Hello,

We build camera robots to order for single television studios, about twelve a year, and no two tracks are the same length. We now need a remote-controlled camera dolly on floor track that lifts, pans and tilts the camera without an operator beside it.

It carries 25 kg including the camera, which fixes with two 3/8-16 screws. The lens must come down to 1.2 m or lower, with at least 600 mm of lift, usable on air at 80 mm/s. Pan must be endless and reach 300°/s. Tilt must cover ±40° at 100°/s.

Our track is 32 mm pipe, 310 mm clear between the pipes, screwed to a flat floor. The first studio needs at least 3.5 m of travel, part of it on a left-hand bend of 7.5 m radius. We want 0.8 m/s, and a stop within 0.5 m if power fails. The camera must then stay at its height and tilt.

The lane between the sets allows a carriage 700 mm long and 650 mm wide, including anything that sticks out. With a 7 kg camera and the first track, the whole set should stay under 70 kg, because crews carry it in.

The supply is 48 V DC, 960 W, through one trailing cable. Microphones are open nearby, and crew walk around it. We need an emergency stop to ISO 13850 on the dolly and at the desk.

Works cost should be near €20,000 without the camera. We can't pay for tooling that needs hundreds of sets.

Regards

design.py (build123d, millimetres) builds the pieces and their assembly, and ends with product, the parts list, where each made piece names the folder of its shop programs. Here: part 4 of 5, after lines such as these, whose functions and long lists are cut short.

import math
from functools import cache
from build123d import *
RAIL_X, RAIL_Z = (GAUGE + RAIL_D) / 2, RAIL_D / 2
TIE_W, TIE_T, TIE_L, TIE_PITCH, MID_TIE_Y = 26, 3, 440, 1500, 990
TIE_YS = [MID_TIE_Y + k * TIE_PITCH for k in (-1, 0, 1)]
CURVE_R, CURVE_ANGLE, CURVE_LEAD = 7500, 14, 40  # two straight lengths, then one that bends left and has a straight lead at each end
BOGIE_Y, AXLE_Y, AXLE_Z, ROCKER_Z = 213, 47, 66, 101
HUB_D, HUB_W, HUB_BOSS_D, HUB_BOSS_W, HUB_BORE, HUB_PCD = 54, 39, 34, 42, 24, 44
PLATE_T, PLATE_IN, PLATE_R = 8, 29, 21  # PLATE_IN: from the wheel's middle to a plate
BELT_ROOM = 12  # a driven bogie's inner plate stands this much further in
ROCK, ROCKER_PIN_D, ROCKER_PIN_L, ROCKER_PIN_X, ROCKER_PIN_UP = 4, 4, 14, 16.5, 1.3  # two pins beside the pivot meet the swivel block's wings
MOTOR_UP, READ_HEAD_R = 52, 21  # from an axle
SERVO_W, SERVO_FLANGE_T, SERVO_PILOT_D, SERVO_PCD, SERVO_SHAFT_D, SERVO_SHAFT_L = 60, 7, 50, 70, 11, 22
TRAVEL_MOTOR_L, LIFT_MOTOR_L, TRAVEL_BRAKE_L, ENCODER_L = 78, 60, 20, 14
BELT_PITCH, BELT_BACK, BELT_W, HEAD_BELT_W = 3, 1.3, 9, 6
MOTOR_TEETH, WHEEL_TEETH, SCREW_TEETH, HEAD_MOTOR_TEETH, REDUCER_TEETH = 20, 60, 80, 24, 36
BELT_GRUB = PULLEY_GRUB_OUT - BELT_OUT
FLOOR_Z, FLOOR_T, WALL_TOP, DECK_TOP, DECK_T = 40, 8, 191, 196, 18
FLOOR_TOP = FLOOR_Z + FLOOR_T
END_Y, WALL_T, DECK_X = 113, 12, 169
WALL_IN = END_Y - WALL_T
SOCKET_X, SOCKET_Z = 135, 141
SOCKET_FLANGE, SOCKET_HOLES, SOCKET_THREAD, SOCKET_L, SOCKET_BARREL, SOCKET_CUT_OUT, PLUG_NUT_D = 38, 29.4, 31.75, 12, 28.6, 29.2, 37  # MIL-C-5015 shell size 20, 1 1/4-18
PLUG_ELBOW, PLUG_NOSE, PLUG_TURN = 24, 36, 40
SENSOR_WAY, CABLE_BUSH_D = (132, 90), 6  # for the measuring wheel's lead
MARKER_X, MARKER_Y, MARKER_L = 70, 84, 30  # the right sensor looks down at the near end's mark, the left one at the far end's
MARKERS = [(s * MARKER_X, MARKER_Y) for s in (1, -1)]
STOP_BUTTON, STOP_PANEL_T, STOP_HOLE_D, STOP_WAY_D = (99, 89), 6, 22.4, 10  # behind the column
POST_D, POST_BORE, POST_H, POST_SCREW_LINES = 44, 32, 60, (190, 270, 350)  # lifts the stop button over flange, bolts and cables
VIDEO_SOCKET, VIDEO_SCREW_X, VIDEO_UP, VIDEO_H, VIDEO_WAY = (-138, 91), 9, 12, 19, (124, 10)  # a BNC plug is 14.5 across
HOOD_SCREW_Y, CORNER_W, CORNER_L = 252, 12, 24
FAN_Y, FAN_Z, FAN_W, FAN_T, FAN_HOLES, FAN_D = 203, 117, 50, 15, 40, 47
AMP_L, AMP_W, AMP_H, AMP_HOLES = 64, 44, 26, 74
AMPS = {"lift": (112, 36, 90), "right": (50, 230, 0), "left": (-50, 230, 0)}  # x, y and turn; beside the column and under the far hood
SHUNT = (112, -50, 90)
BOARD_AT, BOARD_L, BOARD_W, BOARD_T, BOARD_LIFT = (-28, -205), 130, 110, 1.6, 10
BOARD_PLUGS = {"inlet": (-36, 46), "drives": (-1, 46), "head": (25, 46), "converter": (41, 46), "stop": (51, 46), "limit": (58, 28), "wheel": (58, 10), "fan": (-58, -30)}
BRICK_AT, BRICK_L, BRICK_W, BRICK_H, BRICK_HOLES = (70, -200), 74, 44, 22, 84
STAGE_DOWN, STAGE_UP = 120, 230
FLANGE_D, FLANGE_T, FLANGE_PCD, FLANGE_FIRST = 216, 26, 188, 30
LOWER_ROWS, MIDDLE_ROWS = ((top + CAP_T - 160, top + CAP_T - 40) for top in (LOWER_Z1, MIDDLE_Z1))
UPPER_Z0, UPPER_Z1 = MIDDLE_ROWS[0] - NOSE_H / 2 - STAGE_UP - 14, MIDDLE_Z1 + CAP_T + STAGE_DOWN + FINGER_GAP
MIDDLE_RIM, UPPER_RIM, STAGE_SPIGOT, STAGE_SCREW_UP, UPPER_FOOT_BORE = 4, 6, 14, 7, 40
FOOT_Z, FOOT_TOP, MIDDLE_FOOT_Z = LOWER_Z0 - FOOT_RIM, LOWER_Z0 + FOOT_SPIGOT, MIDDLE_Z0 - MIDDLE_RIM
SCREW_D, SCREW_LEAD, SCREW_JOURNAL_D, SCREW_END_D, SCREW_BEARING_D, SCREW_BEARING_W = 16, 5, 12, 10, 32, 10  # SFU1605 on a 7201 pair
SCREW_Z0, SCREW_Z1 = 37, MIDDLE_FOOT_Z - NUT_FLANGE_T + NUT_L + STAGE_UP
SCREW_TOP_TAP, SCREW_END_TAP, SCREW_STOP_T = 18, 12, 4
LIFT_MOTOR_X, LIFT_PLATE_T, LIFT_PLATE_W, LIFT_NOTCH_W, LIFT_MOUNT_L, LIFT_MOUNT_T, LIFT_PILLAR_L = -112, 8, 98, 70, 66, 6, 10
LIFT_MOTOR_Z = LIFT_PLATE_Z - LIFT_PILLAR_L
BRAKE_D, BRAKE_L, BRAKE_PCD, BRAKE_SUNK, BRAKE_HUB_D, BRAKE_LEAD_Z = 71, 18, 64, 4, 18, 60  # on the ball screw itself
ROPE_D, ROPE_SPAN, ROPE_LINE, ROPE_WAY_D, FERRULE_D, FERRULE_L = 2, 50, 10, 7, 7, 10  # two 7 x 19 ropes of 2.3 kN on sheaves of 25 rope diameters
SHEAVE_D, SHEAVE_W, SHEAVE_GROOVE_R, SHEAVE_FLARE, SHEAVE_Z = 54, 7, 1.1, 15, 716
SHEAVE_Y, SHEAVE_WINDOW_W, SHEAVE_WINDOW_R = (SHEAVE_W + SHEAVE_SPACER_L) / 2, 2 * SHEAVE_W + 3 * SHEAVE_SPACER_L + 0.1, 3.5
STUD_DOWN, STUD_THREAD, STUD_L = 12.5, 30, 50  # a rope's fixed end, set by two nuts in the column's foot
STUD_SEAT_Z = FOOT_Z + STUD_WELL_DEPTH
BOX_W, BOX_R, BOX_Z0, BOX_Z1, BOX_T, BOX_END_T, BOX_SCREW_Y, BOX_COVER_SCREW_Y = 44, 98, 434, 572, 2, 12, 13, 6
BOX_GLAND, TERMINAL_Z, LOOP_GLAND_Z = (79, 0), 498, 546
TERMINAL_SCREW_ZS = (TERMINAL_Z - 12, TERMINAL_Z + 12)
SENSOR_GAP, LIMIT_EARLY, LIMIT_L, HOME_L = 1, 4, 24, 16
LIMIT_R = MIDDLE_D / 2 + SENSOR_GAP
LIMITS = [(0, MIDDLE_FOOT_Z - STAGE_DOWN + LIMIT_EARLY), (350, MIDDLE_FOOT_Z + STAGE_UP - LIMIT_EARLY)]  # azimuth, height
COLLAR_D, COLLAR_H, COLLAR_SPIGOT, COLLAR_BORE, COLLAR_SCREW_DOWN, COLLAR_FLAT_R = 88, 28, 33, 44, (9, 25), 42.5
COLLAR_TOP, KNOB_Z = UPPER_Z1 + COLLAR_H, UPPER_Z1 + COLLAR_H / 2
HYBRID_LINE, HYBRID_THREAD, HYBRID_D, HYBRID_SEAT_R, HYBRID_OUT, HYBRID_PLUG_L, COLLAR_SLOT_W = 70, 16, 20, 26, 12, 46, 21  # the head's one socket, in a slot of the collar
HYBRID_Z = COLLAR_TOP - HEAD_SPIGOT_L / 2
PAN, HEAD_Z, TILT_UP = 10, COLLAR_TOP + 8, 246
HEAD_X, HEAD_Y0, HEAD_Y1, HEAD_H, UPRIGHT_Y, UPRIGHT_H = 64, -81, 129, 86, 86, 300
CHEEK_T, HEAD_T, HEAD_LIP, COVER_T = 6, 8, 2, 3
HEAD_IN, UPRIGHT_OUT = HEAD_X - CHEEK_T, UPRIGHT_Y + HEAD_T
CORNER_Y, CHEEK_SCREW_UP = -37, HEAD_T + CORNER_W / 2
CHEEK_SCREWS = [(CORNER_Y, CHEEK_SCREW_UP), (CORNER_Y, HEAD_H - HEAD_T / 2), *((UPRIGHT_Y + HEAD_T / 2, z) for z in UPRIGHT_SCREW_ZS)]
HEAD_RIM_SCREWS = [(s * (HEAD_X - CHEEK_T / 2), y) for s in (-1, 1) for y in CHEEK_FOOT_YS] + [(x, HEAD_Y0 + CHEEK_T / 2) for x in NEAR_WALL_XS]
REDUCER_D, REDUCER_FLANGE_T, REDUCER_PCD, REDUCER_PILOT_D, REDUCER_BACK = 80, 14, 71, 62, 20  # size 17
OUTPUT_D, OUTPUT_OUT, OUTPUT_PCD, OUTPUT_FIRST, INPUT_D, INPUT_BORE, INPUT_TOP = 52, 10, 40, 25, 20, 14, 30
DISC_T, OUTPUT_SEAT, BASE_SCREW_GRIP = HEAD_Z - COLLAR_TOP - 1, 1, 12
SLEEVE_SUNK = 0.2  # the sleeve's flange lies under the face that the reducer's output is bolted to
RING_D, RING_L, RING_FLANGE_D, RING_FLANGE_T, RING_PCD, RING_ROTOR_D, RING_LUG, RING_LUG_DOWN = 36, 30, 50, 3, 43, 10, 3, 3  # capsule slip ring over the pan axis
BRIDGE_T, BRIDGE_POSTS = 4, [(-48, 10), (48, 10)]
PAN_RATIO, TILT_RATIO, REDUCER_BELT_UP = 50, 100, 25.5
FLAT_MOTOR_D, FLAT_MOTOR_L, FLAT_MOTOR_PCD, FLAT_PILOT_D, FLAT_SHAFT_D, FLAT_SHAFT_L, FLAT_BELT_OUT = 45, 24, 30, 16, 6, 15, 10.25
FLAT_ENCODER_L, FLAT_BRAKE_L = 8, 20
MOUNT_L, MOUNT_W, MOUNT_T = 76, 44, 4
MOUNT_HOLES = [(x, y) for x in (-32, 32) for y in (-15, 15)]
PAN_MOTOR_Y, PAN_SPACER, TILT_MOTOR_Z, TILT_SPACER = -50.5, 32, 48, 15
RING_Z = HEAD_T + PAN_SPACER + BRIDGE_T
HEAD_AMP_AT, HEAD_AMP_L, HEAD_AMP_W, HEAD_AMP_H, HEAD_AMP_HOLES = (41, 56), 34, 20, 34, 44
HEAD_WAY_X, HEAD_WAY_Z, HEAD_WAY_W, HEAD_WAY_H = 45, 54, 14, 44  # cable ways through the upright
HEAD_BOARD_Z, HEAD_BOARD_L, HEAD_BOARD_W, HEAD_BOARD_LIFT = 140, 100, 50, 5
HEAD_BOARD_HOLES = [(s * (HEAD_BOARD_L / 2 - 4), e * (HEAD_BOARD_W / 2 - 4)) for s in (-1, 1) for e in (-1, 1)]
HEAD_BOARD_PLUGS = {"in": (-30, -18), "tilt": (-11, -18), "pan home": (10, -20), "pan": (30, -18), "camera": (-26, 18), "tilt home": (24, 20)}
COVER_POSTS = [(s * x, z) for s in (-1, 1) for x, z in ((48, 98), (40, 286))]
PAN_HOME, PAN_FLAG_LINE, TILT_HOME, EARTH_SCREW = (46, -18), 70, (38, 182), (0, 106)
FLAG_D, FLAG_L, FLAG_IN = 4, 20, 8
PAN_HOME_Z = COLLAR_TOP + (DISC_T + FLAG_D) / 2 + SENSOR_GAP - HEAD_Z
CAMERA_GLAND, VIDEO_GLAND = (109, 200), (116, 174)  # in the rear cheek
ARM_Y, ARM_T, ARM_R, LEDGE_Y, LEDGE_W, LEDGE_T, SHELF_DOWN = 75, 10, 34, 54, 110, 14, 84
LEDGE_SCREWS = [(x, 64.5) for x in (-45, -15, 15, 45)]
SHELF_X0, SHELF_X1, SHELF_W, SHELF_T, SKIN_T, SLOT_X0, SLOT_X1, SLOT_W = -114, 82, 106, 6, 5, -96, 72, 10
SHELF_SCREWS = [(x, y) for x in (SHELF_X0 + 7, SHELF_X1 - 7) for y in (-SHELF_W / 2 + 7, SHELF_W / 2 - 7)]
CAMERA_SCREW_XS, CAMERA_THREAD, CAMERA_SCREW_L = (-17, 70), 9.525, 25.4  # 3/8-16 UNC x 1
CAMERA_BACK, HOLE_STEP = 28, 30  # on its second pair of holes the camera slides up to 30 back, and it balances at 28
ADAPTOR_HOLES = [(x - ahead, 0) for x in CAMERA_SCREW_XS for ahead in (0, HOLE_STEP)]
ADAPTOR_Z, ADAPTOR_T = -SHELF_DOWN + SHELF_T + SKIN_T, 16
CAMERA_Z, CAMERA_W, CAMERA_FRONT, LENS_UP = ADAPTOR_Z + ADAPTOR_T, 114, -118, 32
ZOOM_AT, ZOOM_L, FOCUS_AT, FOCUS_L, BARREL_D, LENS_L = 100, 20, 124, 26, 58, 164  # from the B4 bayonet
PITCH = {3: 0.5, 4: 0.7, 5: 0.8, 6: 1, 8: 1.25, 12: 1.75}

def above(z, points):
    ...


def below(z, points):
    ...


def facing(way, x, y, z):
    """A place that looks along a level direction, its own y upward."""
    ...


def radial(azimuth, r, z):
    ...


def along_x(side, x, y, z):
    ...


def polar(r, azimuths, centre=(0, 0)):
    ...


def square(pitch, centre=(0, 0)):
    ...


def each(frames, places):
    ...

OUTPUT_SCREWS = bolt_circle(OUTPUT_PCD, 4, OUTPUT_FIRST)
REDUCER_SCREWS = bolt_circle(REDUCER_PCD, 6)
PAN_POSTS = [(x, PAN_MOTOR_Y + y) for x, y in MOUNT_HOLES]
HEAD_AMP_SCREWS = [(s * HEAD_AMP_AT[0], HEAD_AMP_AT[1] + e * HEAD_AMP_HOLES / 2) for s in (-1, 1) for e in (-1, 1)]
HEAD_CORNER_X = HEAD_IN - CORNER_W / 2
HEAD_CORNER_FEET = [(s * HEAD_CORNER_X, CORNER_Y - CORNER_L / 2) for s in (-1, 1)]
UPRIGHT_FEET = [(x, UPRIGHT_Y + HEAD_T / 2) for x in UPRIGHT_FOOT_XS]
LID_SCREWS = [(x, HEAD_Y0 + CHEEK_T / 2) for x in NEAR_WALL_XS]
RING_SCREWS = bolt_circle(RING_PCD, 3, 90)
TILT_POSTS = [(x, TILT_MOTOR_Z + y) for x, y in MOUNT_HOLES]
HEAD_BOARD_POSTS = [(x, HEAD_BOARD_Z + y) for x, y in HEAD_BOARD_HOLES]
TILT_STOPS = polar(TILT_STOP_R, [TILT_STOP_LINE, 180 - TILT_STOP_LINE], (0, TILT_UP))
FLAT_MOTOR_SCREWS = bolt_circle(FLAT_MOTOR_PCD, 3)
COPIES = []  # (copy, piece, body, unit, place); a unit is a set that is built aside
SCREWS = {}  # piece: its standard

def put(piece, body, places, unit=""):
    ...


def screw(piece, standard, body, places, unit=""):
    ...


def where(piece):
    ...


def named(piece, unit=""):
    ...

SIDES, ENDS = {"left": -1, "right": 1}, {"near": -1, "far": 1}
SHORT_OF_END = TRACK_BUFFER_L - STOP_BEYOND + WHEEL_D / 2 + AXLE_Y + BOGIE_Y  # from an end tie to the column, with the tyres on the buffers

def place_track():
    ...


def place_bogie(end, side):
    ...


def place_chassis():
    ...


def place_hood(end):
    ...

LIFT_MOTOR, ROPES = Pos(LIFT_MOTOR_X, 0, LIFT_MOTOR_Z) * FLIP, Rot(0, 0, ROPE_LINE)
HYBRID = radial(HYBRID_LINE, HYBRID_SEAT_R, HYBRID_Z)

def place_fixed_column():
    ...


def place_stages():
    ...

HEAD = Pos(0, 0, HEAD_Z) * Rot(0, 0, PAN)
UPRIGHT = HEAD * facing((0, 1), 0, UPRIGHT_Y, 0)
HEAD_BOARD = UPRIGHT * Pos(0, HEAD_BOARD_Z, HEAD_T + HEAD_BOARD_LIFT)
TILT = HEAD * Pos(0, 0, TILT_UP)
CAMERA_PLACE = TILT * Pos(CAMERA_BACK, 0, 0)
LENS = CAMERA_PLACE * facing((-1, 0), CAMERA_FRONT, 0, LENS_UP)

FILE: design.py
def place_head_drive(axis, reducer, output, output_body, motor, motor_length):
    """Pan and tilt share reducer size, pulleys, mount and motor frame."""
    unit = axis.lower()
    put(f"{axis} reducer", "head", reducer, unit)
    put(f"{axis} reducer output", output_body, output, unit)
    put(f"{axis} reducer input", f"{unit} input", reducer, unit)
    screw("Reducer screw", "ISO4762 M4x20", "head", each([reducer], above(REDUCER_FLANGE_T, REDUCER_SCREWS)), unit)
    put("Reducer pulley", f"{unit} input", reducer * Pos(0, 0, REDUCER_BELT_UP), unit)
    screw("Head pulley set screw", "ISO4026 M3x6", f"{unit} input", reducer * along_x(1, INPUT_D / 2 - 0.5 + 6, 0, REDUCER_BELT_UP), f"{unit} input")
    put(f"{axis} belt", "head", reducer * Pos(0, 0, REDUCER_BELT_UP) * Rot(0, 0, 180), unit)
    put(f"{axis} motor", "head", motor, unit)
    put(f"{axis} motor shaft", f"{unit} rotor", motor, unit)
    put(f"{axis} encoder", "head", motor * Pos(0, 0, -motor_length), unit)
    put("Motor mount", "head", motor, unit)
    screw("Head motor screw", "ISO10642 M3x10", "head", each([motor], above(MOUNT_T, FLAT_MOTOR_SCREWS)), unit)
    put("Head motor pulley", f"{unit} rotor", motor * Pos(0, 0, FLAT_BELT_OUT), unit)
    screw("Head pulley set screw", "ISO4026 M3x6", f"{unit} rotor", motor * along_x(1, FLAT_SHAFT_D / 2 - 0.5 + 6, 0, FLAT_BELT_OUT), f"{unit} rotor")


def place_head():
    base, pan_motor_z = Pos(0, 0, COLLAR_TOP), HEAD_T + PAN_SPACER + MOUNT_T
    put("Head base", "upper stage", base)
    screw("Base screw", "ISO4762 M5x20", "upper stage", each([base], below(DISC_T - OUTPUT_SEAT - BASE_SCREW_GRIP, OUTPUT_SCREWS)))
    put("Home flag", "upper stage", base * radial(PAN_FLAG_LINE, COLLAR_D / 2 - FLAG_IN, DISC_T / 2))
    put("Cable sleeve", "upper stage", base * Pos(0, 0, DISC_T - OUTPUT_SEAT - SLEEVE_SUNK))
    put("Hybrid socket", "upper stage", HYBRID)
    put("Hybrid plug", "upper stage", HYBRID * Pos(0, 0, 4))
    put("Head floor", "head", HEAD)
    place_head_drive("Pan", HEAD * Pos(0, 0, HEAD_T), Pos(0, 0, HEAD_Z + HEAD_T), "upper stage", HEAD * Pos(0, PAN_MOTOR_Y, pan_motor_z) * Rot(180, 0, 0), FLAT_MOTOR_L)
    put("Long pillar", "head", each([HEAD], above(HEAD_T, PAN_POSTS)), "pan")
    screw("Pillar screw", "ISO7380 M4x10", "head", each([HEAD], above(pan_motor_z, PAN_POSTS)), "pan")
    ring = HEAD * Pos(0, 0, RING_Z)
    put("Long pillar", "head", each([HEAD], above(HEAD_T, BRIDGE_POSTS)), "bridge")
    put("Slip ring bridge", "head", ring * Pos(0, 0, -BRIDGE_T))
    screw("Pillar screw", "ISO7380 M4x10", "head", each([ring], above(0, BRIDGE_POSTS)), "bridge")
    put("Slip ring", "head", ring)
    put("Slip ring rotor", "upper stage", Pos(ring.position))
    screw("Slip ring screw", "ISO4762 M3x8", "head", each([ring], above(RING_FLANGE_T, RING_SCREWS)))
    put("Head amplifier", "head", [HEAD * Pos(s * HEAD_AMP_AT[0], HEAD_AMP_AT[1], HEAD_T) * Rot(0, 0, 90) for s in (-1, 1)])
    screw("Head amplifier screw", "ISO4762 M3x8", "head", each([HEAD], above(HEAD_T + 2, HEAD_AMP_SCREWS)))
    put("Home switch", "head", HEAD * Pos(*PAN_HOME, PAN_HOME_Z), "pan")
    put("Sensor nut", "head", HEAD * Pos(*PAN_HOME, HEAD_T), "pan")
    put("Corner block", "head", [HEAD * Pos(s * HEAD_CORNER_X, CORNER_Y - CORNER_L / 4, CHEEK_SCREW_UP) * Rot(0, 0, 180) for s in (-1, 1)], "head")
    screw("Corner screw", "ISO10642 M4x16", "head", each([HEAD], below(0, HEAD_CORNER_FEET)), "head")
    put("Upright", "head", UPRIGHT)
    screw("Upright screw", "ISO10642 M4x16", "head", each([HEAD], below(0, UPRIGHT_FEET)))
    reducer, motor = UPRIGHT * Pos(0, TILT_UP, HEAD_T), UPRIGHT * Pos(0, TILT_MOTOR_Z, HEAD_T + TILT_SPACER)
    place_head_drive("Tilt", reducer, reducer * Rot(0, 0, 90 - 2 * OUTPUT_FIRST), "cradle", motor, FLAT_MOTOR_L + FLAT_BRAKE_L)
    put("Tilt brake", "head", motor * Pos(0, 0, -FLAT_MOTOR_L), "tilt")
    put("Short pillar", "head", each([UPRIGHT], above(HEAD_T, TILT_POSTS)))
    screw("Pillar screw", "ISO7380 M4x10", "head", each([motor], above(MOUNT_T, MOUNT_HOLES)), "tilt")
    put("Home switch", "head", UPRIGHT * Pos(*TILT_HOME), "tilt")
    put("Sensor nut", "head", UPRIGHT * Pos(*TILT_HOME, HEAD_T), "tilt")
    put("Head board pillar", "head", each([UPRIGHT], above(HEAD_T, HEAD_BOARD_POSTS)))
    put("Head board", "head", HEAD_BOARD)
    screw("Board screw", "ISO7380 M3x5", "head", each([HEAD_BOARD], above(BOARD_T, HEAD_BOARD_HOLES)), "head")
    screw("Earth screw", "ISO7380 M5x8", "head", each([UPRIGHT], below(0, [EARTH_SCREW])))
    put("Tilt buffer", "head", each([UPRIGHT], below(0, TILT_STOPS)))
    put("Tilt stop screw", "head", each([UPRIGHT], below(0, TILT_STOPS)))
    profile = HEAD * facing((1, 0), 0, 0, 0)
    put("Front cheek", "head", profile * Pos(0, 0, -HEAD_X))
    put("Rear cheek", "head", profile * Pos(0, 0, HEAD_IN))
    screw("Cheek screw", "ISO7380 M4x12", "head", each([profile], above(HEAD_X, CHEEK_SCREWS) + below(-HEAD_X, CHEEK_SCREWS)))
    put("Gland", "head", each([profile], above(HEAD_X, [CAMERA_GLAND, VIDEO_GLAND])), "head")
    put("Head wall", "head", HEAD * facing((0, -1), 0, HEAD_Y0 + CHEEK_T, 0))
    screw("Rim screw", "ISO7380 M3x8", "head", each([HEAD], below(0, HEAD_RIM_SCREWS)))
    put("Head lid", "head", HEAD * Pos(0, 0, HEAD_H - HEAD_T))
    screw("Lid screw", "ISO7380 M3x14", "head", each([HEAD], above(HEAD_H, LID_SCREWS)))
    put("Long pillar", "head", each([UPRIGHT], above(HEAD_T, COVER_POSTS)), "cover")
    put("Upright cover", "head", profile)
    screw("Pillar screw", "ISO7380 M4x10", "head", each([UPRIGHT], above(HEAD_Y1 - UPRIGHT_Y, COVER_POSTS)), "cover")


def place_cradle():
    arm = TILT * facing((0, -1), 0, ARM_Y + ARM_T, 0)
    put("Cradle arm", "cradle", arm)
    screw("Arm screw", "ISO4762 M5x16", "cradle", each([arm], above(ARM_T, OUTPUT_SCREWS)))
    for piece, z in (("Lower plate", -SKIN_T), ("Shelf", 0), ("Upper plate", SHELF_T)):
        put(piece, "cradle", TILT * Pos(0, 0, z - SHELF_DOWN))
    screw("Ledge screw", "ISO4762 M5x16", "cradle", each([TILT], above(SHELF_T - SHELF_DOWN, LEDGE_SCREWS)))
    screw("Shelf screw", "ISO7380 M4x16", "cradle", each([TILT], below(-SHELF_DOWN - SKIN_T, SHELF_SCREWS)))
    put("Camera screw", "cradle", each([TILT], below(-SHELF_DOWN - SKIN_T, [(x + CAMERA_BACK - HOLE_STEP, 0) for x in CAMERA_SCREW_XS])))
    for piece in ("Tripod adaptor", "Camera base", "Camera body", "Cheek pad", "Camera handle"):
        put(piece, "cradle", CAMERA_PLACE)
    put("Lens barrel", "cradle", LENS)
    put("Grip strap", "cradle", LENS)
    put("Lens hood", "cradle", LENS * Pos(0, 0, LENS_L))
    put("Zoom ring", "zoom ring", LENS * Pos(0, 0, ZOOM_AT))
    put("Focus ring", "focus ring", LENS * Pos(0, 0, FOCUS_AT))


place_track()
place_chassis()
for dolly_end in ENDS:
    place_hood(dolly_end)
    for dolly_side in SIDES:
        place_bogie(dolly_end, dolly_side)
place_fixed_column()
place_stages()
place_head()
place_cradle()


# ================================================================ what is made and what is bought
ANODISED, POWDER, BARE, STEEL, DARK = "#211f1d anodised", "#1c1a18 paint", "aluminium", "stainless steel", "#1a1a1a plastic"
PLATE_ALLOY, SHEET_ALLOY, FREE_STAINLESS = "aluminium 6061-T6", "aluminium 5052-H32", "stainless steel 303"
MADE = [  # material, finish, pieces
    (PLATE_ALLOY, ANODISED, ["Stop post", "Wheel hub", "Bogie plate", "Inner plate", "Sensor plate", "Right motor plate", "Left motor plate", "Swivel block", "Long swivel block", "Floor plate", "Side beam", "Near wall", "Far wall", "Deck",
                             "Corner block", "Handle cleat", "Column flange", "Lower tube", "Middle tube", "Upper tube", "Guide block", "Lower cap", "Middle cap", "Box top", "Box bottom", "Collar",
                             "Front cheek", "Rear cheek", "Head wall", "Head lid", "Upright", "Cradle arm", "Shelf"]),
    (PLATE_ALLOY, BARE, ["Column foot", "Middle foot", "Upper foot", "Lift motor plate", "Head base", "Cable sleeve", "Head floor", "Motor mount", "Lift motor mount", "Mast", "Sheave block", "Slip ring bridge"]),
    (PLATE_ALLOY, "#45423e anodised", ["Lower plate", "Upper plate"]),
    ("aluminium 7075-T6", ANODISED, ["Cable rod"]),
    (SHEET_ALLOY, POWDER, ["Hood skin", "Fan side", "Plain side", "Motor side", "Box cover", "Upright cover"]),
    (FREE_STAINLESS, STEEL, ["Axle", "Long axle", "Axle spacer", "Long spacer", "Bearing spacer"]),
    ("alloy steel 42CrMo4", "blackened steel", ["Kingpin"]),
    ("stainless steel 304", STEEL, ["Hood bracket", "Middle strip", "Upper strip"]),
    ("mild steel S235", "#33302c paint", ["Handle", "Cross tie", "End stop"]),
    ("phosphor bronze", "bronze", ["Sheave"]),
    ("acetal (POM)", DARK, ["Rail joiner", "Rocker bush"]),
    ("PA12", DARK, ["Travel belt guard", "Lift belt cover"]),
    ("PVC", "#3c3a38 plastic", ["Rail", "Inner curved rail", "Outer curved rail"]),
    ("TPU", "#3a3632 rubber", ["Tyre"]),
    ("felt", "grey felt", ["Wiper"]),
    ("FR4", "green", ["Control board", "Head board"]),
]
BLACK_SCREWS = ["End stop screw", "Stop screw", "Guard screw", "Hatch screw", "Deck side screw", "Guide screw", "Stage screw", "Box cover screw", "Terminal screw", "Floor screw", "Lid screw", "Handle screw", "Cap screw", "Motor pulley set screw", "Head pulley set screw"]


def bought(name, grams, finish, material="aluminium", threads=()):
    return {"bought": name, "grams": grams, "finish": finish, "material": material, "threads": list(threads)}


def threads(places, d, length, pitch=None, male=False):
    """Threads that run down from these places."""
    return [{"male": male, "d": d, "pitch": pitch or PITCH[d], "from": point(at), "to": point(at * Pos(0, 0, -length))} for at in places]


def point(place):
    return [round(v, 3) for v in place.position]


def way(place, own=(0, 0, 1)):
    return [round(v, 6) for v in (place * Pos(*own)).position - place.position]


def pillar(thread, length):
    return bought(f"hexagon pillar M{thread} x {length}, male-female", round(length * thread / 12, 1), "brass", "brass", threads([Pos()], thread, 6, male=True) + threads([Pos(0, 0, length)], thread, min(length - 0.5, 9)))


def sensor(name, length):
    return bought(name, length / 4, STEEL, "stainless steel", threads([Pos(0, 0, length)], 8, length, 1, male=True))


def pulley(teeth, belt, bore, grams, tapped=()):
    return bought(f"timing pulley HTD 3M, {teeth} teeth, for {belt} mm belt, bore {bore}", grams, BARE, threads=tapped)


def belt(length, width):
    return bought(f"timing belt HTD {length}-3M-{width}", round(length * width / 400), "black rubber", "rubber")


TRAVEL_SERVO = "brushless servo motor 60 mm, 48 V 200 W, 0.64 N m, 4000 rpm, with power-off brake of 0.5 N m and encoder"
LIFT_SERVO = "brushless servo motor 60 mm, 48 V 150 W, 0.48 N m, 3000 rpm, with multi-turn encoder"
LIFT_BRAKE = "flat power-off brake 48 V 8 W, 3 N m, with keyed hub"
SLIP_RING = "capsule slip ring, 8 ways of 10 A, 2 signal ways and a 75 ohm video way, with flying leads"
PAN_SERVO = "flat brushless servo motor 45 mm, 48 V 100 W, 0.2 N m, 5000 rpm, with encoder"
TILT_SERVO = "flat brushless servo motor 45 mm, 48 V 100 W, 0.2 N m, 5000 rpm, with power-off brake and encoder"
BALL_SCREW = "ball screw SFU1605, 16 x 5, with flanged nut and machined ends"
CAMERA = "studio camera, 2/3 inch, 12 V 40 W, with tripod adaptor and servo zoom lens on a B4 bayonet"  # three units that latch together
BOUGHT = {
    **{piece: {"bought": standard, "finish": "blackened steel" if piece in BLACK_SCREWS else STEEL} for piece, standard in SCREWS.items()},
    **{piece: {"bought": standard} for piece, standard in {
        "Wall washer": "ISO7089 M5", "Flange washer": "ISO7089 M12", "Thrust washer": "ISO7089 M8", "Kingpin nut": "DIN1587 M8", "Rope stud nut": "ISO4032 M4", "Servo nut": "ISO4032 M4", "Screw lock nut": "ISO4035 M12x1",
        "Gland nut": "ISO4035 M12x1.5", "Knob lock nut": "ISO4035 M8", "Wheel bearing outer ring": "BEARING 6001", "Wheel bearing inner ring": "BEARING 6001",
        "Sheave bearing outer ring": "BEARING 608", "Sheave bearing inner ring": "BEARING 608", "Sheave pin": "ISO2338 8x40", "Roller pin": "ISO2338 5x22", "Rocker stop pin": "ISO2338 4x14",
        "Flange pin": "ISO2338 6x50", "Head key": "ISO2338 6x16", "Home flag": "ISO2338 4x20", "Gland": "GLAND M12"}.items()},
    "Large gland": bought("cable gland M16 x 1.5 with long thread, for cables of 5 to 10 mm", 7, DARK, "plastic", threads([Pos()], 16, BOX_END_T, 1.5, male=True)),
    "Cable bush": bought("push-in rubber cable bush for a 6 mm hole", 0.4, "black rubber", "rubber"),
    "Lift buffer": bought("rubber buffer 20 x 20 with M6 stud", 12, "black rubber", "rubber", threads([Pos()], 6, 10, male=True)),
    "Track buffer": bought("cellular polyurethane buffer 50 x 75 with M8 insert, 60 J", 90, "black rubber", "rubber", threads(below(0, [(0, 0)]), 8, 16)),
    "Tilt buffer": bought("urethane sleeve 14 x 8 x 12, 95 Shore A", 1.5, "black rubber", "rubber"),
    "End mark": bought("self-adhesive retro-reflective tape 50 x 600", 12, "#c8c8c4 plastic", "plastic"),
    "Guide shaft": bought("hardened and ground stainless shaft 4 h6 x 530", 52, STEEL, "stainless steel"),
    "Guide roller": bought("profiled track roller bearing LFR 50/5-4, 5 x 16 x 8, for a 4 mm shaft, 850 N static", 9, STEEL, "steel"),
    "Sheave spacer": bought("spacer ring 8.2 x 12 x 4", 2, "zinc steel", "steel"),
    "Screw key": bought("parallel key DIN 6885 A, 3 x 3 x 25", 1.7, STEEL, "steel"),
    "Pulley washer": bought("large washer ISO 7093, 4.3 x 12 x 1", 0.8, "zinc steel", "steel"),
    "Hood side screw": bought("low-head shoulder screw M4, shoulder 5 x 3.3", 2, STEEL, "stainless steel", threads([Pos()], 4, 8, male=True)),
    **{piece: bought("shoulder screw ISO 7379, 8 x 12, M6", 13, STEEL, "steel", threads([Pos()], 6, 11, male=True)) for piece in ("Trunnion", "Tilt stop screw")},
    "Swivel bush": bought("flanged sintered bronze bush 10 x 13 x 20", 9, "bronze", "sintered bronze"),
    "Stop washer": bought("hardened washer DIN 6340, 8.4 x 23 x 4", 11, "blackened steel", "steel"),
    "Camera screw": bought("camera screw 3/8-16 x 1 inch", 22, STEEL, "stainless steel", threads([Pos(0, 0, -10)], CAMERA_THREAD, CAMERA_SCREW_L - 10, 1.588, male=True)),
    "Clamp knob": bought("knurled knob screw M8 with cone point", 26, "blackened steel", "steel", threads([Pos(0, 0, 23)], 8, 20, male=True)),
    "Board pillar": pillar(3, BOARD_LIFT), "Head board pillar": pillar(3, HEAD_BOARD_LIFT), "Long pillar": pillar(4, PAN_SPACER), "Short pillar": pillar(4, TILT_SPACER), "Lift pillar": pillar(5, LIFT_PILLAR_L),
    "Travel motor": bought(TRAVEL_SERVO, 960, POWDER), "Travel motor shaft": bought(TRAVEL_SERVO, 46, STEEL, "steel"), "Travel brake": bought(TRAVEL_SERVO, 240, "zinc steel", "steel"), "Travel encoder": bought(TRAVEL_SERVO, 70, DARK, "plastic"),
    "Lift motor": bought(LIFT_SERVO, 770, POWDER), "Lift motor shaft": bought(LIFT_SERVO, 46, STEEL, "steel"), "Lift encoder": bought(LIFT_SERVO, 70, DARK, "plastic"),
    "Lift brake": bought(LIFT_BRAKE, 390, "zinc steel", "steel"), "Lift brake hub": bought(LIFT_BRAKE, 26, STEEL, "steel"),
    **{f"{axis} motor": bought(servo, 175, BARE, threads=threads(above(0, FLAT_MOTOR_SCREWS), 3, 7)) for axis, servo in (("Pan", PAN_SERVO), ("Tilt", TILT_SERVO))},
    **{f"{axis} motor shaft": bought(servo, 8, STEEL, "steel") for axis, servo in (("Pan", PAN_SERVO), ("Tilt", TILT_SERVO))},
    "Pan encoder": bought(PAN_SERVO, 15, DARK, "plastic"), "Tilt encoder": bought(TILT_SERVO, 15, DARK, "plastic"), "Tilt brake": bought(TILT_SERVO, 130, "zinc steel", "steel"),
    **{f"{axis} reducer{part}": bought(f"flat strain wave reducer size 17, {ratio}:1, hollow shaft, sealed, with crossed-roller output bearing", grams, STEEL, "steel", tapped)
       for axis, ratio in (("Pan", PAN_RATIO), ("Tilt", TILT_RATIO)) for part, grams, tapped in (("", 440, ()), (" output", 200, threads(below(-OUTPUT_OUT, OUTPUT_SCREWS), 5, 11)), (" input", 29, ()))},
    "Motor pulley": pulley(MOTOR_TEETH, BELT_W, SERVO_SHAFT_D, 11, threads([along_x(1, SERVO_SHAFT_D / 2 + 5, 0, BELT_GRUB)], 4, 5)),
    "Head motor pulley": pulley(HEAD_MOTOR_TEETH, HEAD_BELT_W, FLAT_SHAFT_D, 9, threads([along_x(1, 10, 0, 0)], 3, 7)),
    "Reducer pulley": pulley(REDUCER_TEETH, HEAD_BELT_W, INPUT_D, 15, threads([along_x(1, 16, 0, 0)], 3, 6)),
    "Wheel pulley": pulley(WHEEL_TEETH, BELT_W, HUB_BOSS_D, 68),
    "Screw pulley": pulley(SCREW_TEETH, BELT_W, f"{SCREW_END_D} with keyway, two flanges", 140),
    "Travel belt": belt(231, BELT_W), "Lift belt": belt(381, BELT_W), "Pan belt": belt(192, HEAD_BELT_W), "Tilt belt": belt(486, HEAD_BELT_W),
    "Ball screw": bought(BALL_SCREW, 620, STEEL, "steel", threads([Pos(0, 0, FOOT_Z - SCREW_Z0)], 12, 8, 1, male=True) + threads([Pos(0, 0, SCREW_Z1 - SCREW_Z0)], 8, SCREW_TOP_TAP) + threads(below(0, [(0, 0)]), 4, SCREW_END_TAP)),
    "Ball nut": bought(BALL_SCREW, 190, STEEL, "steel"),
    "Screw bearing outer ring": bought("angular contact ball bearing 7201 B, 12 x 32 x 10", 24, STEEL, "steel"), "Screw bearing inner ring": bought("angular contact ball bearing 7201 B, 12 x 32 x 10", 13, STEEL, "steel"),
    "Rope stud": bought("swaged stud terminal M4 with hexagon socket, on a made-up 2 mm wire rope", 4.5, STEEL, "stainless steel", threads([Pos(0, 0, STUD_THREAD)], 4, STUD_THREAD, male=True)),
    "Rope sleeve": bought("swaged stop ferrule, on a made-up 2 mm wire rope", 2.8, STEEL, "stainless steel"),
    "Limit switch": sensor("inductive proximity switch M8 x 1, 12 V, NPN open collector, factor 1, 2 mm range", LIMIT_L), "Home switch": sensor("short inductive proximity switch M8 x 1, 12 V, NPN open collector, factor 1, 2 mm range", HOME_L),
    "Read head": sensor("magnetic quadrature read head M8 x 1, 5 V, NPN open collector", HOME_L), "Marker sensor": sensor("polarised retro-reflective sensor M8 x 1, 12 V", MARKER_L),
    "Sensor nut": bought("lock nut M8 x 1 for barrel sensors", 2, STEEL, "stainless steel", threads([Pos(0, 0, 3)], 8, 3, 1)),
    "Magnet ring": bought("magnetic encoder ring 52 x 34 x 4, 64 poles", 20, "#4a3b30 plastic", "ferrite"),
    "Servo amplifier": bought("servo amplifier 48 V, 8 A, 20 A peak, CAN, with enable and limit inputs and brake output", 150, "#27476e paint"),
    "Shunt regulator": bought("shunt regulator for a 48 V bus, clamps at 54 V, 50 W, 800 W peak, with its resistor", 170, BARE),
    "Head amplifier": bought("servo amplifier 48 V, 3 A, 9 A peak, CAN, with brake output and dynamic braking", 40, "#27476e paint"),
    "Converter": bought("DC-DC converter 48 V to 12 V, 100 W", 160, BARE),
    "Inlet socket": bought("circular flange socket MIL-C-5015, shell size 20, pin insert 20-22, 48 V 46 A", 45, "#34362f paint"),
    "Head socket": bought("circular flange socket MIL-C-5015, shell size 20, socket insert 20-16, 48 V 23 A", 45, "#34362f paint", threads=threads([Pos(0, 0, 3 + SOCKET_L)], SOCKET_THREAD, SOCKET_L - 3, 1.411, male=True)),
    "Elbow plug": bought("right-angle plug MIL-C-5015, shell size 20", 70, "#a89a78 paint", threads=threads([Pos(0, 0, SOCKET_L - 3)], SOCKET_THREAD, SOCKET_L - 3, 1.411)),
    "Hybrid socket": bought("hybrid socket M16, 6 contacts of 13 A and one of 75 ohm", 18, "chrome", "brass", threads([Pos()], HYBRID_THREAD, 8, 1.5, male=True) + threads([Pos(0, 0, HYBRID_OUT)], HYBRID_THREAD, HYBRID_OUT - 4, 0.75, male=True)),
    "Hybrid plug": bought("hybrid plug M16, 6 contacts of 13 A and one of 75 ohm", 45, "#34362f paint", "brass", threads([Pos(0, 0, HYBRID_OUT - 4)], HYBRID_THREAD, HYBRID_OUT - 4, 0.75)),
    "Slip ring": bought(SLIP_RING, 75, BARE), "Slip ring rotor": bought(SLIP_RING, 12, STEEL, "stainless steel"),
    "Video socket": bought("BNC bulkhead socket 75 ohm, right-angle", 25, "chrome", "brass"),
    "Stop button": bought("emergency stop button 22 mm, latching, break contact 48 V 3 A", 45, "red plastic", "plastic", threads([Pos(0, 0, -2)], 22, 16, 1, male=True)),
    "Stop button nut": bought("ring nut M22 x 1", 4, DARK, "plastic", threads([Pos(0, 0, 6)], 22, 6, 1)),
    "Fan": bought("fan 50 x 15, 12 V 1.2 W, with threaded inserts", 25, "#2f7a3a plastic", "plastic", threads(above(FAN_T, square(FAN_HOLES)), 3, FAN_T)),
    "Fan guard": bought("wire fan guard 50 mm", 7, "chrome", "steel"),
    "Terminal block": bought("plug-in terminal block, 12 ways, 16 A", 30, "#6f8f6a plastic", "plastic", threads(above(0, [(0, z - TERMINAL_Z) for z in TERMINAL_SCREW_ZS]), 3, 8)),
    "Tripod adaptor": bought(CAMERA, 700, POWDER, threads=threads(below(ADAPTOR_Z, ADAPTOR_HOLES), CAMERA_THREAD, 13, 1.588)),
    "Camera base": bought(CAMERA, 1000, "#4a2c33 plastic"), "Camera body": bought(CAMERA, 3400, "#3b393c plastic"), "Cheek pad": bought(CAMERA, 60, "#4f2a2c plastic", "plastic"), "Camera handle": bought(CAMERA, 200, "#333236 plastic"),
    "Lens barrel": bought(CAMERA, 1500, DARK), "Lens hood": bought(CAMERA, 90, DARK, "plastic"), "Grip strap": bought(CAMERA, 20, "#8a4a22 plastic", "plastic"), "Zoom ring": bought(CAMERA, 50, DARK), "Focus ring": bought(CAMERA, 90, DARK),
}

# ================================================================ joins and joints
CORNERS = [f"{end} {side}" for end in ENDS for side in SIDES]
WHEELS = [f"{corner} {which} wheel" for corner in CORNERS for which in ("inner", "outer")]
GUIDES = {stage: [f"{stage} guide {k}" for k in range(1, 7)] for stage in ("lower", "middle")}
RAILS = [*named("Rail"), "Inner curved rail-1", "Outer curved rail-1"]
INNER_PLATES = ["Inner plate", "Sensor plate", "Left motor plate", "Right motor plate"]


def one(piece, unit=""):
    return named(piece, unit)[0]


def place_of(copy):
    return next(place for name, _, _, _, place in COPIES if name == copy)


def pairs(firsts, seconds, how):
    return [[a, b, how] for a, b in zip(firsts, seconds * len(firsts) if len(seconds) == 1 else seconds)]


def either(pieces, unit):
    """Whichever of these pieces the unit has."""
    return next(piece for piece in pieces if named(piece, unit))


JOINS = [
    *pairs(RAILS, named("Rail joiner")[:-2], "press"), *pairs(RAILS, named("Rail joiner")[2:], "press"),
    *pairs(named("Tyre"), named("Wheel hub"), "glue"),
    *[join for w in WHEELS for join in pairs(named("Wheel bearing outer ring", w), named("Wheel hub", w), "press")],
    *[join for c in CORNERS for join in pairs(named("Rocker stop pin", c), named(either(INNER_PLATES, c), c), "press")],
    *pairs(named("Swivel bush"), named("Swivel block") + named("Long swivel block"), "press"),
    ["Magnet ring-1", one("Wheel hub", "near right outer"), "glue"],
    *pairs(["Fan side-1", "Plain side-1"], ["Hood skin-1"], "weld"), *pairs(named("Motor side"), ["Hood skin-2"], "weld"),  # TIG, corner seams
    ["Column flange-1", "Lower tube-1", "glue"], ["Flange pin-1", "Column flange-1", "press"],  # retaining compound
    *pairs(named("Roller pin"), named("Guide block"), "press"),
    *pairs(named("Guide shaft", "middle"), ["Middle tube-1"], "glue"), *pairs(named("Guide shaft", "upper"), ["Upper tube-1"], "glue"),
    *pairs(named("Middle strip"), ["Middle tube-1"], "glue"), *pairs(named("Upper strip"), ["Upper tube-1"], "glue"), ["Middle cap-1", "Middle tube-1", "glue"],
    *pairs(named("Wiper", "lower"), ["Lower cap-1"], "glue"), *pairs(named("Wiper", "middle"), ["Middle cap-1"], "glue"),
    ["Mast-1", "Middle foot-1", "glue"], ["Sheave block-1", "Mast-1", "glue"],  # in a jig that lines the sheaves up with the rope holes
    *pairs(named("Sheave bearing outer ring"), named("Sheave"), "press"), ["Sheave pin-1", "Sheave block-1", "press"],
    ["Cable sleeve-1", "Head base-1", "glue"],  # retaining compound; the reducer's output shuts the flange in
    ["Home flag-1", "Head base-1", "press"], ["Head key-1", "Collar-1", "press"],
    *pairs(named("Cable bush"), ["Near wall-1", "Deck-1"], "press"),
]
# Screws, set screws and nuts that have no second nut are locked with medium-strength threadlocker


def hinge(name, on, moves, at, **more):
    return {"name": name, "type": "hinge", "on": on, "moves": moves, "at": point(at), "axis": way(at), **more}


def slide(name, on, moves, at, axis, span, **more):
    return {"name": name, "type": "slide", "on": on, "moves": moves, "at": at, "axis": axis, "range": span, **more}


def rocker_stop(corner, sense):
    """The pin that rises when the rocker turns this way meets its wing."""
    end, side = corner.split()
    pin = next(p for p in named("Rocker stop pin", corner) if (place_of(p).position.Y - ENDS[end] * BOGIE_Y) * SIDES[side] * sense > 0)
    return {"joint": f"{corner} rocker", "at": sense * ROCK, "between": [pin, one(either(["Swivel block", "Long swivel block"], corner), corner)]}


# The slide is the straight part of the travel. Past its far end the bogies swivel into the curve and run 1.8 m on to the far buffers
RUN = [TIE_YS[0] + SHORT_OF_END, TIE_YS[-1] + TIE_W / 2 + CURVE_LEAD - BOGIE_Y - AXLE_Y]

JOINTS = [
    slide("travel", "track", "dolly", [0, 0, AXLE_Z], [0, 1, 0], RUN, lifts_off=True),
    # The pipes steer the bogies, 1.6 degrees on this curve and 4.3 on a 6 m circle. The swivels' ranges are the room that they have
    *[hinge(f"{c} swivel", "dolly", f"{c} swivel", place_of(one("Swivel bush", c)), range=[-6, 6]) for c in CORNERS],
    *[hinge(f"{c} rocker", f"{c} swivel", f"{c} rocker", place_of(one("Trunnion", c)), range=[-ROCK, ROCK]) for c in CORNERS],
    *[hinge(w, w.rsplit(" ", 2)[0] + " rocker", w, place_of(one("Wheel hub", w))) for w in WHEELS],
    *[hinge(f"{side} travel rotor", f"far {side} rocker", f"{side} travel rotor", place_of(one("Travel motor", f"far {side}"))) for side in SIDES],
    # The screw raises the middle stage 350; the ropes raise the upper stage as much again: 700 at the head.
    slide("lift", "dolly", "middle stage", [0, 0, LOWER_ROWS[1]], [0, 0, 1], [-STAGE_DOWN, STAGE_UP]),
    slide("upper lift", "middle stage", "upper stage", [0, 0, MIDDLE_ROWS[1]], [0, 0, 1], [-STAGE_DOWN, STAGE_UP]),
    *[hinge(f"sheave {k}", "middle stage", f"sheave {k}", at) for k, at in enumerate(where("Sheave"), 1)],
    hinge("lift screw", "dolly", "lift screw", Pos(0, 0, FOOT_Z + SCREW_BEARING_W)),
    hinge("lift rotor", "dolly", "lift rotor", LIFT_MOTOR),
    hinge("pan", "upper stage", "head", HEAD),  # endless, through the slip ring; the home flag is found either way round
    hinge("tilt", "head", "cradle", place_of("Tilt reducer-1"), range=[-45, 45]),
    *[hinge(f"{axis.lower()} {part}", "head", f"{axis.lower()} {part}", place_of(f"{axis} {piece}-1")) for axis in ("Pan", "Tilt") for part, piece in (("input", "reducer"), ("rotor", "motor"))],
    hinge("zoom", "cradle", "zoom ring", place_of("Zoom ring-1"), range=[-45, 45]),
    hinge("focus", "cradle", "focus ring", place_of("Focus ring-1"), range=[-60, 60]),
]
COUPLES = [
    *[{"follows": w, "drive": "travel", "between": [one("Tyre", w), "Rail-1" if "left" in w else "Rail-2"], "friction": True} for w in WHEELS],
    *[{"follows": f"{side} travel rotor", "drive": f"far {side} inner wheel", "between": [one(piece, f"far {side}") for piece in ("Motor pulley", "Wheel pulley")], "belt": one("Travel belt", f"far {side}")} for side in SIDES],
    {"follows": "upper lift", "drive": "lift", "ratio": 1, "cable": True},
    {"follows": "lift screw", "drive": "lift", "ratio": -360 / SCREW_LEAD, "between": ["Ball screw-1", "Ball nut-1"], "unit": True},
    {"follows": "lift rotor", "drive": "lift screw", "between": [one("Motor pulley", "lift"), "Screw pulley-1"], "belt": "Lift belt-1"},
    {"follows": "pan input", "drive": "pan", "ratio": PAN_RATIO, "between": ["Pan reducer input-1", "Pan reducer output-1"], "unit": True},
    {"follows": "tilt input", "drive": "tilt", "ratio": -TILT_RATIO, "between": ["Tilt reducer input-1", "Tilt reducer output-1"], "unit": True},
    *[{"follows": f"{axis} rotor", "drive": f"{axis} input", "between": [one("Head motor pulley", axis), one("Reducer pulley", axis)], "belt": f"{axis.capitalize()} belt-1"} for axis in ("pan", "tilt")],
]
STOPS = [
    {"joint": "travel", "at": RUN[0], "between": [one("Tyre", "near left outer"), "Track buffer-1"]},
    *[rocker_stop(c, sense) for c in CORNERS for sense in (-1, 1)],
    {"joint": "lift", "at": -STAGE_DOWN, "between": ["Middle foot-1", "Lift buffer-1"]},
    {"joint": "lift", "at": STAGE_UP, "between": ["Ball nut-1", "Stop washer-1"]},
]
DRIVES = [
    # Two motors of 0.64 N m through 3:1 belts to wheels that roll on 68: 53 N each; 4 m/s is 3,350 rpm.
    *[{"joint": "travel", "by": [one("Travel motor", f"far {side}"), one("Travel motor shaft", f"far {side}")], "rated": 53, "peak": 158, "speed": 4000, "brake": True} for side in SIDES],
    {"joint": "lift", "by": ["Lift motor-1", "Lift motor shaft-1"], "rated": 1900, "peak": 3800, "speed": 50, "brake": True},
    # 0.2 N m through 1.5:1 and the reducer at 70%, within the reducer's own ratings.
    {"joint": "pan", "by": ["Pan motor-1", "Pan motor shaft-1"], "rated": 10, "peak": 23, "speed": 360},
    {"joint": "tilt", "by": ["Tilt motor-1", "Tilt motor shaft-1"], "rated": 16, "peak": 37, "speed": 120, "brake": True},
    {"joint": "zoom", "by": ["Lens barrel-1", "Zoom ring-1"], "rated": 0.4, "peak": 0.8, "speed": 90},
    {"joint": "focus", "by": ["Lens barrel-1", "Focus ring-1"], "rated": 0.4, "peak": 0.8, "speed": 90},
]


# ================================================================ cables
def on(body, *points, frame=Pos()):
    return [(body, (frame * Pos(*p)).position) for p in points]


def lead(d, stops, finish="black rubber", bend=None):
    """A cable along straight runs between the stops, its corners rounded to the bend radius or as far as the runs allow."""
    spots = [p for _, p in stops]
    runs = [b - a for a, b in zip(spots, spots[1:])]
    through = [(stops[0][0], spots[0], runs[0].normalized())]
    for k in range(1, len(stops) - 1):
        body, into, out = stops[k][0], runs[k - 1].normalized(), runs[k].normalized()
        half = math.radians(into.get_angle(out)) / 2
        if half < 0.01:
            through.append((body, spots[k], into))
            continue
        room = min(runs[k - 1].length * (0.95 if k == 1 else 0.49), runs[k].length * (0.95 if k == len(stops) - 2 else 0.49))
        cut = min((bend or 5 * d) * math.tan(half), room)
        crown = spots[k] + (out - into).normalized() * (cut * math.tan(half / 2))
        through += [(body, spots[k] - into * cut, into), (body, crown, (into + out).normalized()), (body, spots[k] + out * cut, out)]
    through.append((stops[-1][0], spots[-1], runs[-1].normalized()))
    return {"d": d, "finish": finish, "through": [[body, [round(v, 2) for v in p], [round(v, 4) for v in t]] for body, p, t in through]}


def from_board(plug, height):
    """Straight up from a plug on the control board."""
    x, y = BOARD_AT[0] + BOARD_PLUGS[plug][0], BOARD_AT[1] + BOARD_PLUGS[plug][1]
    return on("dolly", (x, y, FLOOR_TOP + BOARD_LIFT + BOARD_T), (x, y, height))


def to_amplifier(which, x, y, height):
    """Straight down to a plug on its top."""
    x, y = AMPS[which][0] + x, AMPS[which][1] + y
    return on("dolly", (x, y, height), (x, y, FLOOR_TOP + AMP_H))


def from_head_board(plug, run):
    """In the board's plane, out of a plug at its upper or lower edge."""
    x, y = HEAD_BOARD_PLUGS[plug]
    return on("head", (x, y, BOARD_T + 4), (x, y + math.copysign(run, y), BOARD_T + 4), frame=HEAD_BOARD)


def in_head(*points):
    return on("head", *points, frame=HEAD)


def to_head_amplifier(side):
    """Through the foot of a way in the upright, into a plug in the amplifier's end."""
    z = HEAD_WAY_Z - (HEAD_WAY_H - HEAD_WAY_W) / 2
    return in_head((side * HEAD_WAY_X, BOARD_LANE, z), (side * HEAD_WAY_X, HEAD_AMP_AT[1] + HEAD_AMP_L / 2, z))


def under_motors(x, which):
    """Through the far wall, under the travel motors and into a plug on an amplifier's side."""
    side = AMPS[which][1] - AMP_W / 2
    return on("dolly", (x, END_Y, 80), (x, 150, 80), (x, side - 22, 62), (x, side, 62))


def column_loop(aside):
    """Hangs behind the column, long enough for the whole lift, and ends in the head's plug."""
    back = HYBRID_SEAT_R + 4 + HYBRID_PLUG_L
    return (on("dolly", (BOX_GLAND[0] + aside, 72, 620), (84 + aside, 124, 620)) + on("middle stage", (84 + aside, 124, 340), (44 + aside, 160, 340))
            + on("upper stage", (back + 36, 2 - aside, HYBRID_Z), (back, 2 - aside, HYBRID_Z), frame=Rot(0, 0, HYBRID_LINE)))


def rope(half_turn):
    at, r = ROPES * Rot(0, 0, half_turn) * Pos(0, SHEAVE_Y), ROPE_SPAN / 2
    stops = (on("dolly", (-r, 0, STUD_SEAT_Z - STUD_DOWN + STUD_L), frame=at) + on("middle stage", (-r, 0, SHEAVE_Z + r), (r, 0, SHEAVE_Z + r), frame=at)
             + on("upper stage", (r, 0, UPPER_Z0 - UPPER_RIM - FERRULE_L), frame=at))
    return lead(ROPE_D, stops, "stainless steel", bend=r)


SOCKET_BACK, SERVO_LEAD = -WALL_IN + 2, SERVO_W / 2 + 4
TRAVEL_LEAD_X = RAIL_X - PLATE_IN - BELT_ROOM - PLATE_T - TRAVEL_MOTOR_L + 12
TRAVEL_LEAD_Y, TRAVEL_LEAD_Z, LIFT_LEAD_Z = BOGIE_Y - AXLE_Y + SERVO_LEAD, AXLE_Z + MOTOR_UP, LIFT_MOTOR_Z + LIFT_MOTOR_L - 12
COIL_Z, BOARD_LANE = DECK_TOP + FLANGE_T + 5.5, UPRIGHT_OUT + HEAD_BOARD_LIFT + BOARD_T + 4
READ_HEAD_BACK = point(place_of("Read head-1") * Pos(0, 0, HOME_L))
# Supply rails
#   48 V, 20 A rated: rack unit (left out) - left socket - inlet cable - control board, fuse F1 of 25 A.
#   48 V drive bus, 19 A rated, 52 A if all motors peak at once: stop relay K1 of 40 A and switch Q2, Q3 - two 23 A pins - drives cable - shunt regulator - three servo amplifiers in a chain.
#     The shunt regulator takes what braking and lowering send back, 400 W at most, and keeps the bus under 54 V.
#   48 V head bus, 5 A rated, 14 A peak: drive bus - fuse F2 of 10 A - head cable, braided cable, loop, hybrid plug and slip ring - head board and its two amplifiers.
#   48 V, 3.15 A: fuse F3 - converter, regulators U3 and U4, and the stop loop.
#   12 V, 8 A: converter - control board - the same way as the head bus - head board, fuse F1 - camera and lens; fuse F2 - home switches, lens amplifier and 3.3 V for the head's controller.
#   12 V, 0.5 A: regulator U3 on the control board - fan, lower limit switch and, by a core of the drives cable, the two marker sensors.
#   5 V, 0.5 A: regulator U4 on the control board - read head, and 3.3 V for controller, CAN and the RS-485 link to the desk.
# Loads and inputs; each motor's hybrid cable carries its phases, encoder and brake
#   Travel motors, 5 A (15 A peak), and their brakes: each from the amplifier across from it, so that its cable has length for the swivel.
#   Marker sensors: 12 V from that core, at the nearer travel amplifier's plug; the cable between the two takes each signal to the same limit input of both. The near mark's edge is the travel's zero.
#   Lift motor, 4 A (8 A peak), and the screw's brake on a lead of its own: the amplifier beside the column.
#   Pan motor, 2.5 A (7 A peak): head amplifier 1. Tilt motor and its brake: head amplifier 2.
#   Lower limit switch, read head, fan: control board. Upper limit switch: 12 V from the side box's terminal block, its signal down a core of the braided cable.
#   Home switches: head board. Zoom and focus servos: head board, 2.5 to 7.5 V.
#   Limit switches, home switches and read head only pull their lines down; the boards pull them up to 3.3 V.
#   Stop loop: the button on its post, then by two pins of the inlet the button on the desk, then the self-holding relay K2. Opened, it takes the enable from the amplifiers,
#     Q2 and Q3 cut the drive bus, K1 opens without an arc and all four brakes close. Nothing starts again until the desk gives a new enable.
# Video: one 75 ohm line from the camera through slip ring and hybrid plug to the BNC socket, genlock, control and tally together.
CABLES = [
    lead(8, on("dolly", (-SOCKET_X, SOCKET_BACK, SOCKET_Z), (-SOCKET_X, -68, SOCKET_Z), (-74, -68, SOCKET_Z - 10)) + from_board("inlet", 125)[::-1]),
    lead(8, from_board("drives", 100) + on("dolly", (-20, -107, 100), (30, -86, 100), (SHUNT[0], SHUNT[1] - 20, 100), (SHUNT[0], SHUNT[1] - 20, FLOOR_TOP + AMP_H))),
    lead(8, on("dolly", (SHUNT[0], SHUNT[1] + 16, FLOOR_TOP + AMP_H), (SHUNT[0], SHUNT[1] + 16, 100)) + to_amplifier("lift", 0, -20, 100)),
    lead(7, to_amplifier("lift", 12, 24, 101)[::-1] + on("dolly", (30, 74, 86)) + under_motors(30, "right")),
    lead(6, to_amplifier("right", -24, 14, 100)[::-1] + to_amplifier("left", 24, 14, 100)),
    *[lead(3, on("dolly", (x, y, FLOOR_Z + MARKER_L), (x, y, 80)) + under_motors(x, side)) for (x, y), side in zip(MARKERS, ("right", "left"))],
    lead(8, from_board("head", SOCKET_Z) + on("dolly", (40, -107, SOCKET_Z), (76, -66, SOCKET_Z), (SOCKET_X, -66, SOCKET_Z), (SOCKET_X, SOCKET_BACK, SOCKET_Z))),
    lead(5, from_board("converter", 96) + on("dolly", (14, BRICK_AT[1] - 14, 96), (BRICK_AT[0], BRICK_AT[1] - 14, 96), (BRICK_AT[0], BRICK_AT[1] - 14, FLOOR_TOP + BRICK_H))),
    lead(3, from_board("fan", 78) + on("dolly", (-102, -FAN_Y - 10, 78), (-102, -FAN_Y - 10, FAN_Z - FAN_W / 2))),
    lead(4, from_board("stop", 116) + on("dolly", (60, -90, 116), (92, -30, 132), (*STOP_BUTTON, 132), (*STOP_BUTTON, DECK_TOP + POST_H - 44))),
    lead(3, from_board("limit", 110) + on("dolly", (80, -96, 110), (100, -40, LIMITS[0][1]), (100, 0, LIMITS[0][1]), (LIMIT_R + LIMIT_L, 0, LIMITS[0][1]))),
    lead(3, from_board("wheel", 84) + on("dolly", (70, -150, 84), (80, -80, SENSOR_WAY[1]), (SENSOR_WAY[0], -84, SENSOR_WAY[1]), (SENSOR_WAY[0], -140, SENSOR_WAY[1]))
         + on("near right rocker", (120, -190, READ_HEAD_BACK[2]), (120, *READ_HEAD_BACK[1:]), READ_HEAD_BACK)),
    *[lead(6, on(f"far {side} rocker", (SIDES[side] * TRAVEL_LEAD_X, TRAVEL_LEAD_Y, TRAVEL_LEAD_Z), (SIDES[side] * TRAVEL_LEAD_X, AMPS[across][1] + y, TRAVEL_LEAD_Z)) + to_amplifier(across, 0, y, TRAVEL_LEAD_Z))
      for side, across, y in (("right", "left", -8), ("left", "right", 8))],
    lead(6, on("dolly", (LIFT_MOTOR_X, SERVO_LEAD, LIFT_LEAD_Z), (LIFT_MOTOR_X, 80, LIFT_LEAD_Z), (56, 80, LIFT_LEAD_Z)) + to_amplifier("lift", -12, 4, LIFT_LEAD_Z)),
    lead(4, on("dolly", (BRAKE_D / 2, 0, BRAKE_LEAD_Z), (58, 0, BRAKE_LEAD_Z), (76, 12, BRAKE_LEAD_Z), (AMPS["lift"][0] - AMP_W / 2, 12, BRAKE_LEAD_Z))),
    # The video line: from its socket under the deck, in a thin loop over the deck's edge and up beside the braided cable and the column's loop.
    lead(3.5, on("dolly", (VIDEO_SOCKET[0], VIDEO_SOCKET[1] + 5, DECK_TOP), (VIDEO_SOCKET[0], VIDEO_SOCKET[1] + 5, 160), (-60, 84, 160), (60, 70, 160), (*VIDEO_WAY, 160), (*VIDEO_WAY, 220), (222, 36, 220), (236, 12, 220),
                 (150, -40, 212), (132, -4, 252), (96, 16, 340), (BOX_GLAND[0] + 7, 72, 500)) + column_loop(8)),
    # The braided cable: from the right socket, once round the column's foot and up to the side box.
    lead(10, on("dolly", (PLUG_NOSE, 0, PLUG_ELBOW), (PLUG_NOSE + 56, 0, PLUG_ELBOW), frame=place_of("Elbow plug-1")) + on("dolly", (212, -100, 256), (200, -20, 252), (108, 32, 247), *[(x, y, COIL_Z) for x, y in polar(77, (75, 115, 155, 195, 235))],
                (10, -84, 238), (66, -82, 240), (148, -80, 222), (140, -10, 240), (*BOX_GLAND, 340), (*BOX_GLAND, TERMINAL_Z - 17)), "#2b2220 rubber", bend=90),
    lead(3, on("dolly", (LIMIT_R + LIMIT_L, 0, LIMITS[1][1]), (89, 0, LIMITS[1][1]), frame=Rot(0, 0, LIMITS[1][0])) + on("dolly", (88, -10, TERMINAL_Z - 17))),
    # From the side box to the head's plug, from its socket up the pan axis to the slip ring's rotor, and from the slip ring on to the head board.
    lead(7, on("dolly", (BOX_GLAND[0], -9, TERMINAL_Z + 17), (BOX_GLAND[0], -9, LOOP_GLAND_Z), (BOX_GLAND[0], 72, LOOP_GLAND_Z)) + column_loop(0), bend=23),
    lead(5, on("upper stage", (HYBRID_SEAT_R - 8, 0, HYBRID_Z), (0, 0, HYBRID_Z), (0, 0, RING_Z + HEAD_Z - 2 * RING_LUG_DOWN), frame=Rot(0, 0, HYBRID_LINE)), bend=15),
    lead(7, in_head((*polar(RING_D / 2, [45])[0], 65), (HEAD_WAY_X - 2, HEAD_WAY_X - 2, 65), (HEAD_WAY_X - 2, BOARD_LANE, 65)) + from_head_board("in", 13)[::-1], bend=22),
    lead(4, from_head_board("pan", 14) + in_head((-52, BOARD_LANE, 80), (-52, BOARD_LANE, 64)) + to_head_amplifier(-1)),
    lead(4, from_head_board("tilt", 12) + in_head((14, UPRIGHT_OUT + 3, 86), (54, UPRIGHT_OUT + 3, 86), (54, BOARD_LANE, 62)) + to_head_amplifier(1)),
    lead(4, in_head((-HEAD_AMP_AT[0], 46, HEAD_T + HEAD_AMP_H), (-HEAD_AMP_AT[0], 46, 58), (-HEAD_AMP_AT[0], PAN_MOTOR_Y, 58), (-FLAT_MOTOR_D / 2, PAN_MOTOR_Y, 58))),
    lead(4, in_head((HEAD_AMP_AT[0], 44, HEAD_T + HEAD_AMP_H), (HEAD_AMP_AT[0], 44, 57), (4, 36, 57), (4, UPRIGHT_OUT + TILT_SPACER - FLAT_MOTOR_L - FLAT_BRAKE_L - FLAT_ENCODER_L, 57))),
    lead(3, in_head((*PAN_HOME, PAN_HOME_Z + HOME_L), (*PAN_HOME, 54), (24, 24, 54), (-28, 28, 54), (-42, 70, 70), (-42, BOARD_LANE, 70), (-28, BOARD_LANE, 86)) + from_head_board("pan home", 24)[::-1]),
    lead(3, on("head", (*TILT_HOME, HOME_L), (*TILT_HOME, 29), (48, 208, 29), frame=UPRIGHT) + from_head_board("tilt home", 48)[::-1]),
    # The camera's two loops, video and supply, long enough for the whole tilt.
    lead(3.5, in_head((*polar(RING_D / 2, [15])[0], 66), (HEAD_WAY_X + 4, 14, 66), (HEAD_WAY_X + 4, VIDEO_GLAND[0], 66), (34, VIDEO_GLAND[0], 92), (34, *VIDEO_GLAND), (180, *VIDEO_GLAND))
         + on("cradle", (180, 104, 34), (116, 104, 34), (116, CAMERA_W / 2, 34), frame=TILT)),
    lead(6, from_head_board("camera", 3) + in_head((-HEAD_BOARD_PLUGS["camera"][0], *CAMERA_GLAND), (170, *CAMERA_GLAND)) + on("cradle", (170, 112, 50), (100, 112, 50), (100, CAMERA_W / 2, 50), frame=TILT), bend=30),
    lead(5, on("cradle", (35, -55, 70), (35, -96, 70), (-52, -96, 84), (-52, -60, 84), frame=LENS), bend=40),
    lead(4, on("cradle", (-52, -60, 62), (-52, -80, 62), (-24, -76, 30), (-24, -40, 30), (-24, -40, 0), frame=LENS)),
    *[rope(half_turn) for half_turn in (0, 180)],
]

# ================================================================ order of assembly
UP, DOWN, OUT, IN = (0, 0, 1), (0, 0, -1), (0, 0, 1), (0, 0, -1)


def fit(piece, travel, unit="", own=OUT, pick=slice(None)):
    """Steps that bring a piece's copies in from a direction of their own; those that come the same way share a step."""
    steps = {}
    for copy in named(piece, unit)[pick]:
        steps.setdefault(tuple(way(place_of(copy), own)), []).append(copy)
    return [{"put": copies, "from": list(direction), "travel": travel} for direction, copies in steps.items()]


def drive(piece, unit=""):
    """Steps that drive screws along their axes."""
    return fit(piece, int(SCREWS[piece].split("x")[1]) + 2, unit)


def bring(copies, direction, travel):
    return [{"put": copies, "from": list(direction), "travel": travel}]


def group(name, direction, travel, first, *steps):
    """Built aside on its first copies, then brought in as one."""
    return [{"group": name, "steps": [{"put": first}, *[step for some in steps for step in some]]}, *bring([f"@{name}"], direction, travel)]


def wrap(belt):
    """A belt goes round its pulleys while the motor is loose, a travel belt before the bogie's inner plate"""
    return [{"put": [belt], "in_place": "wound"}]


def bearing(piece, k, unit, direction, travel):
    return bring([named(f"{piece} outer ring", unit)[k], named(f"{piece} inner ring", unit)[k]], direction, travel)


def motor_unit(axis, unit):
    return [copy for part in ("motor", "motor shaft", "brake", "encoder") for copy in named(f"{axis} {part}", unit)]


def wheel_steps(w, out):
    back = [-v for v in out]
    return group(w, back, 70, named("Wheel hub", w), fit("Tyre", 50, w), bearing("Wheel bearing", 0, w, out, 14), fit("Bearing spacer", 36, w, IN), bearing("Wheel bearing", 1, w, back, 14), fit("Wheel pulley", 10, w), drive("Wheel pulley screw", w),
                 fit("Magnet ring", 10, w), fit(either(["Axle", "Long axle"], w), 80, w), fit(either(["Axle spacer", "Long spacer"], w), 25, w))
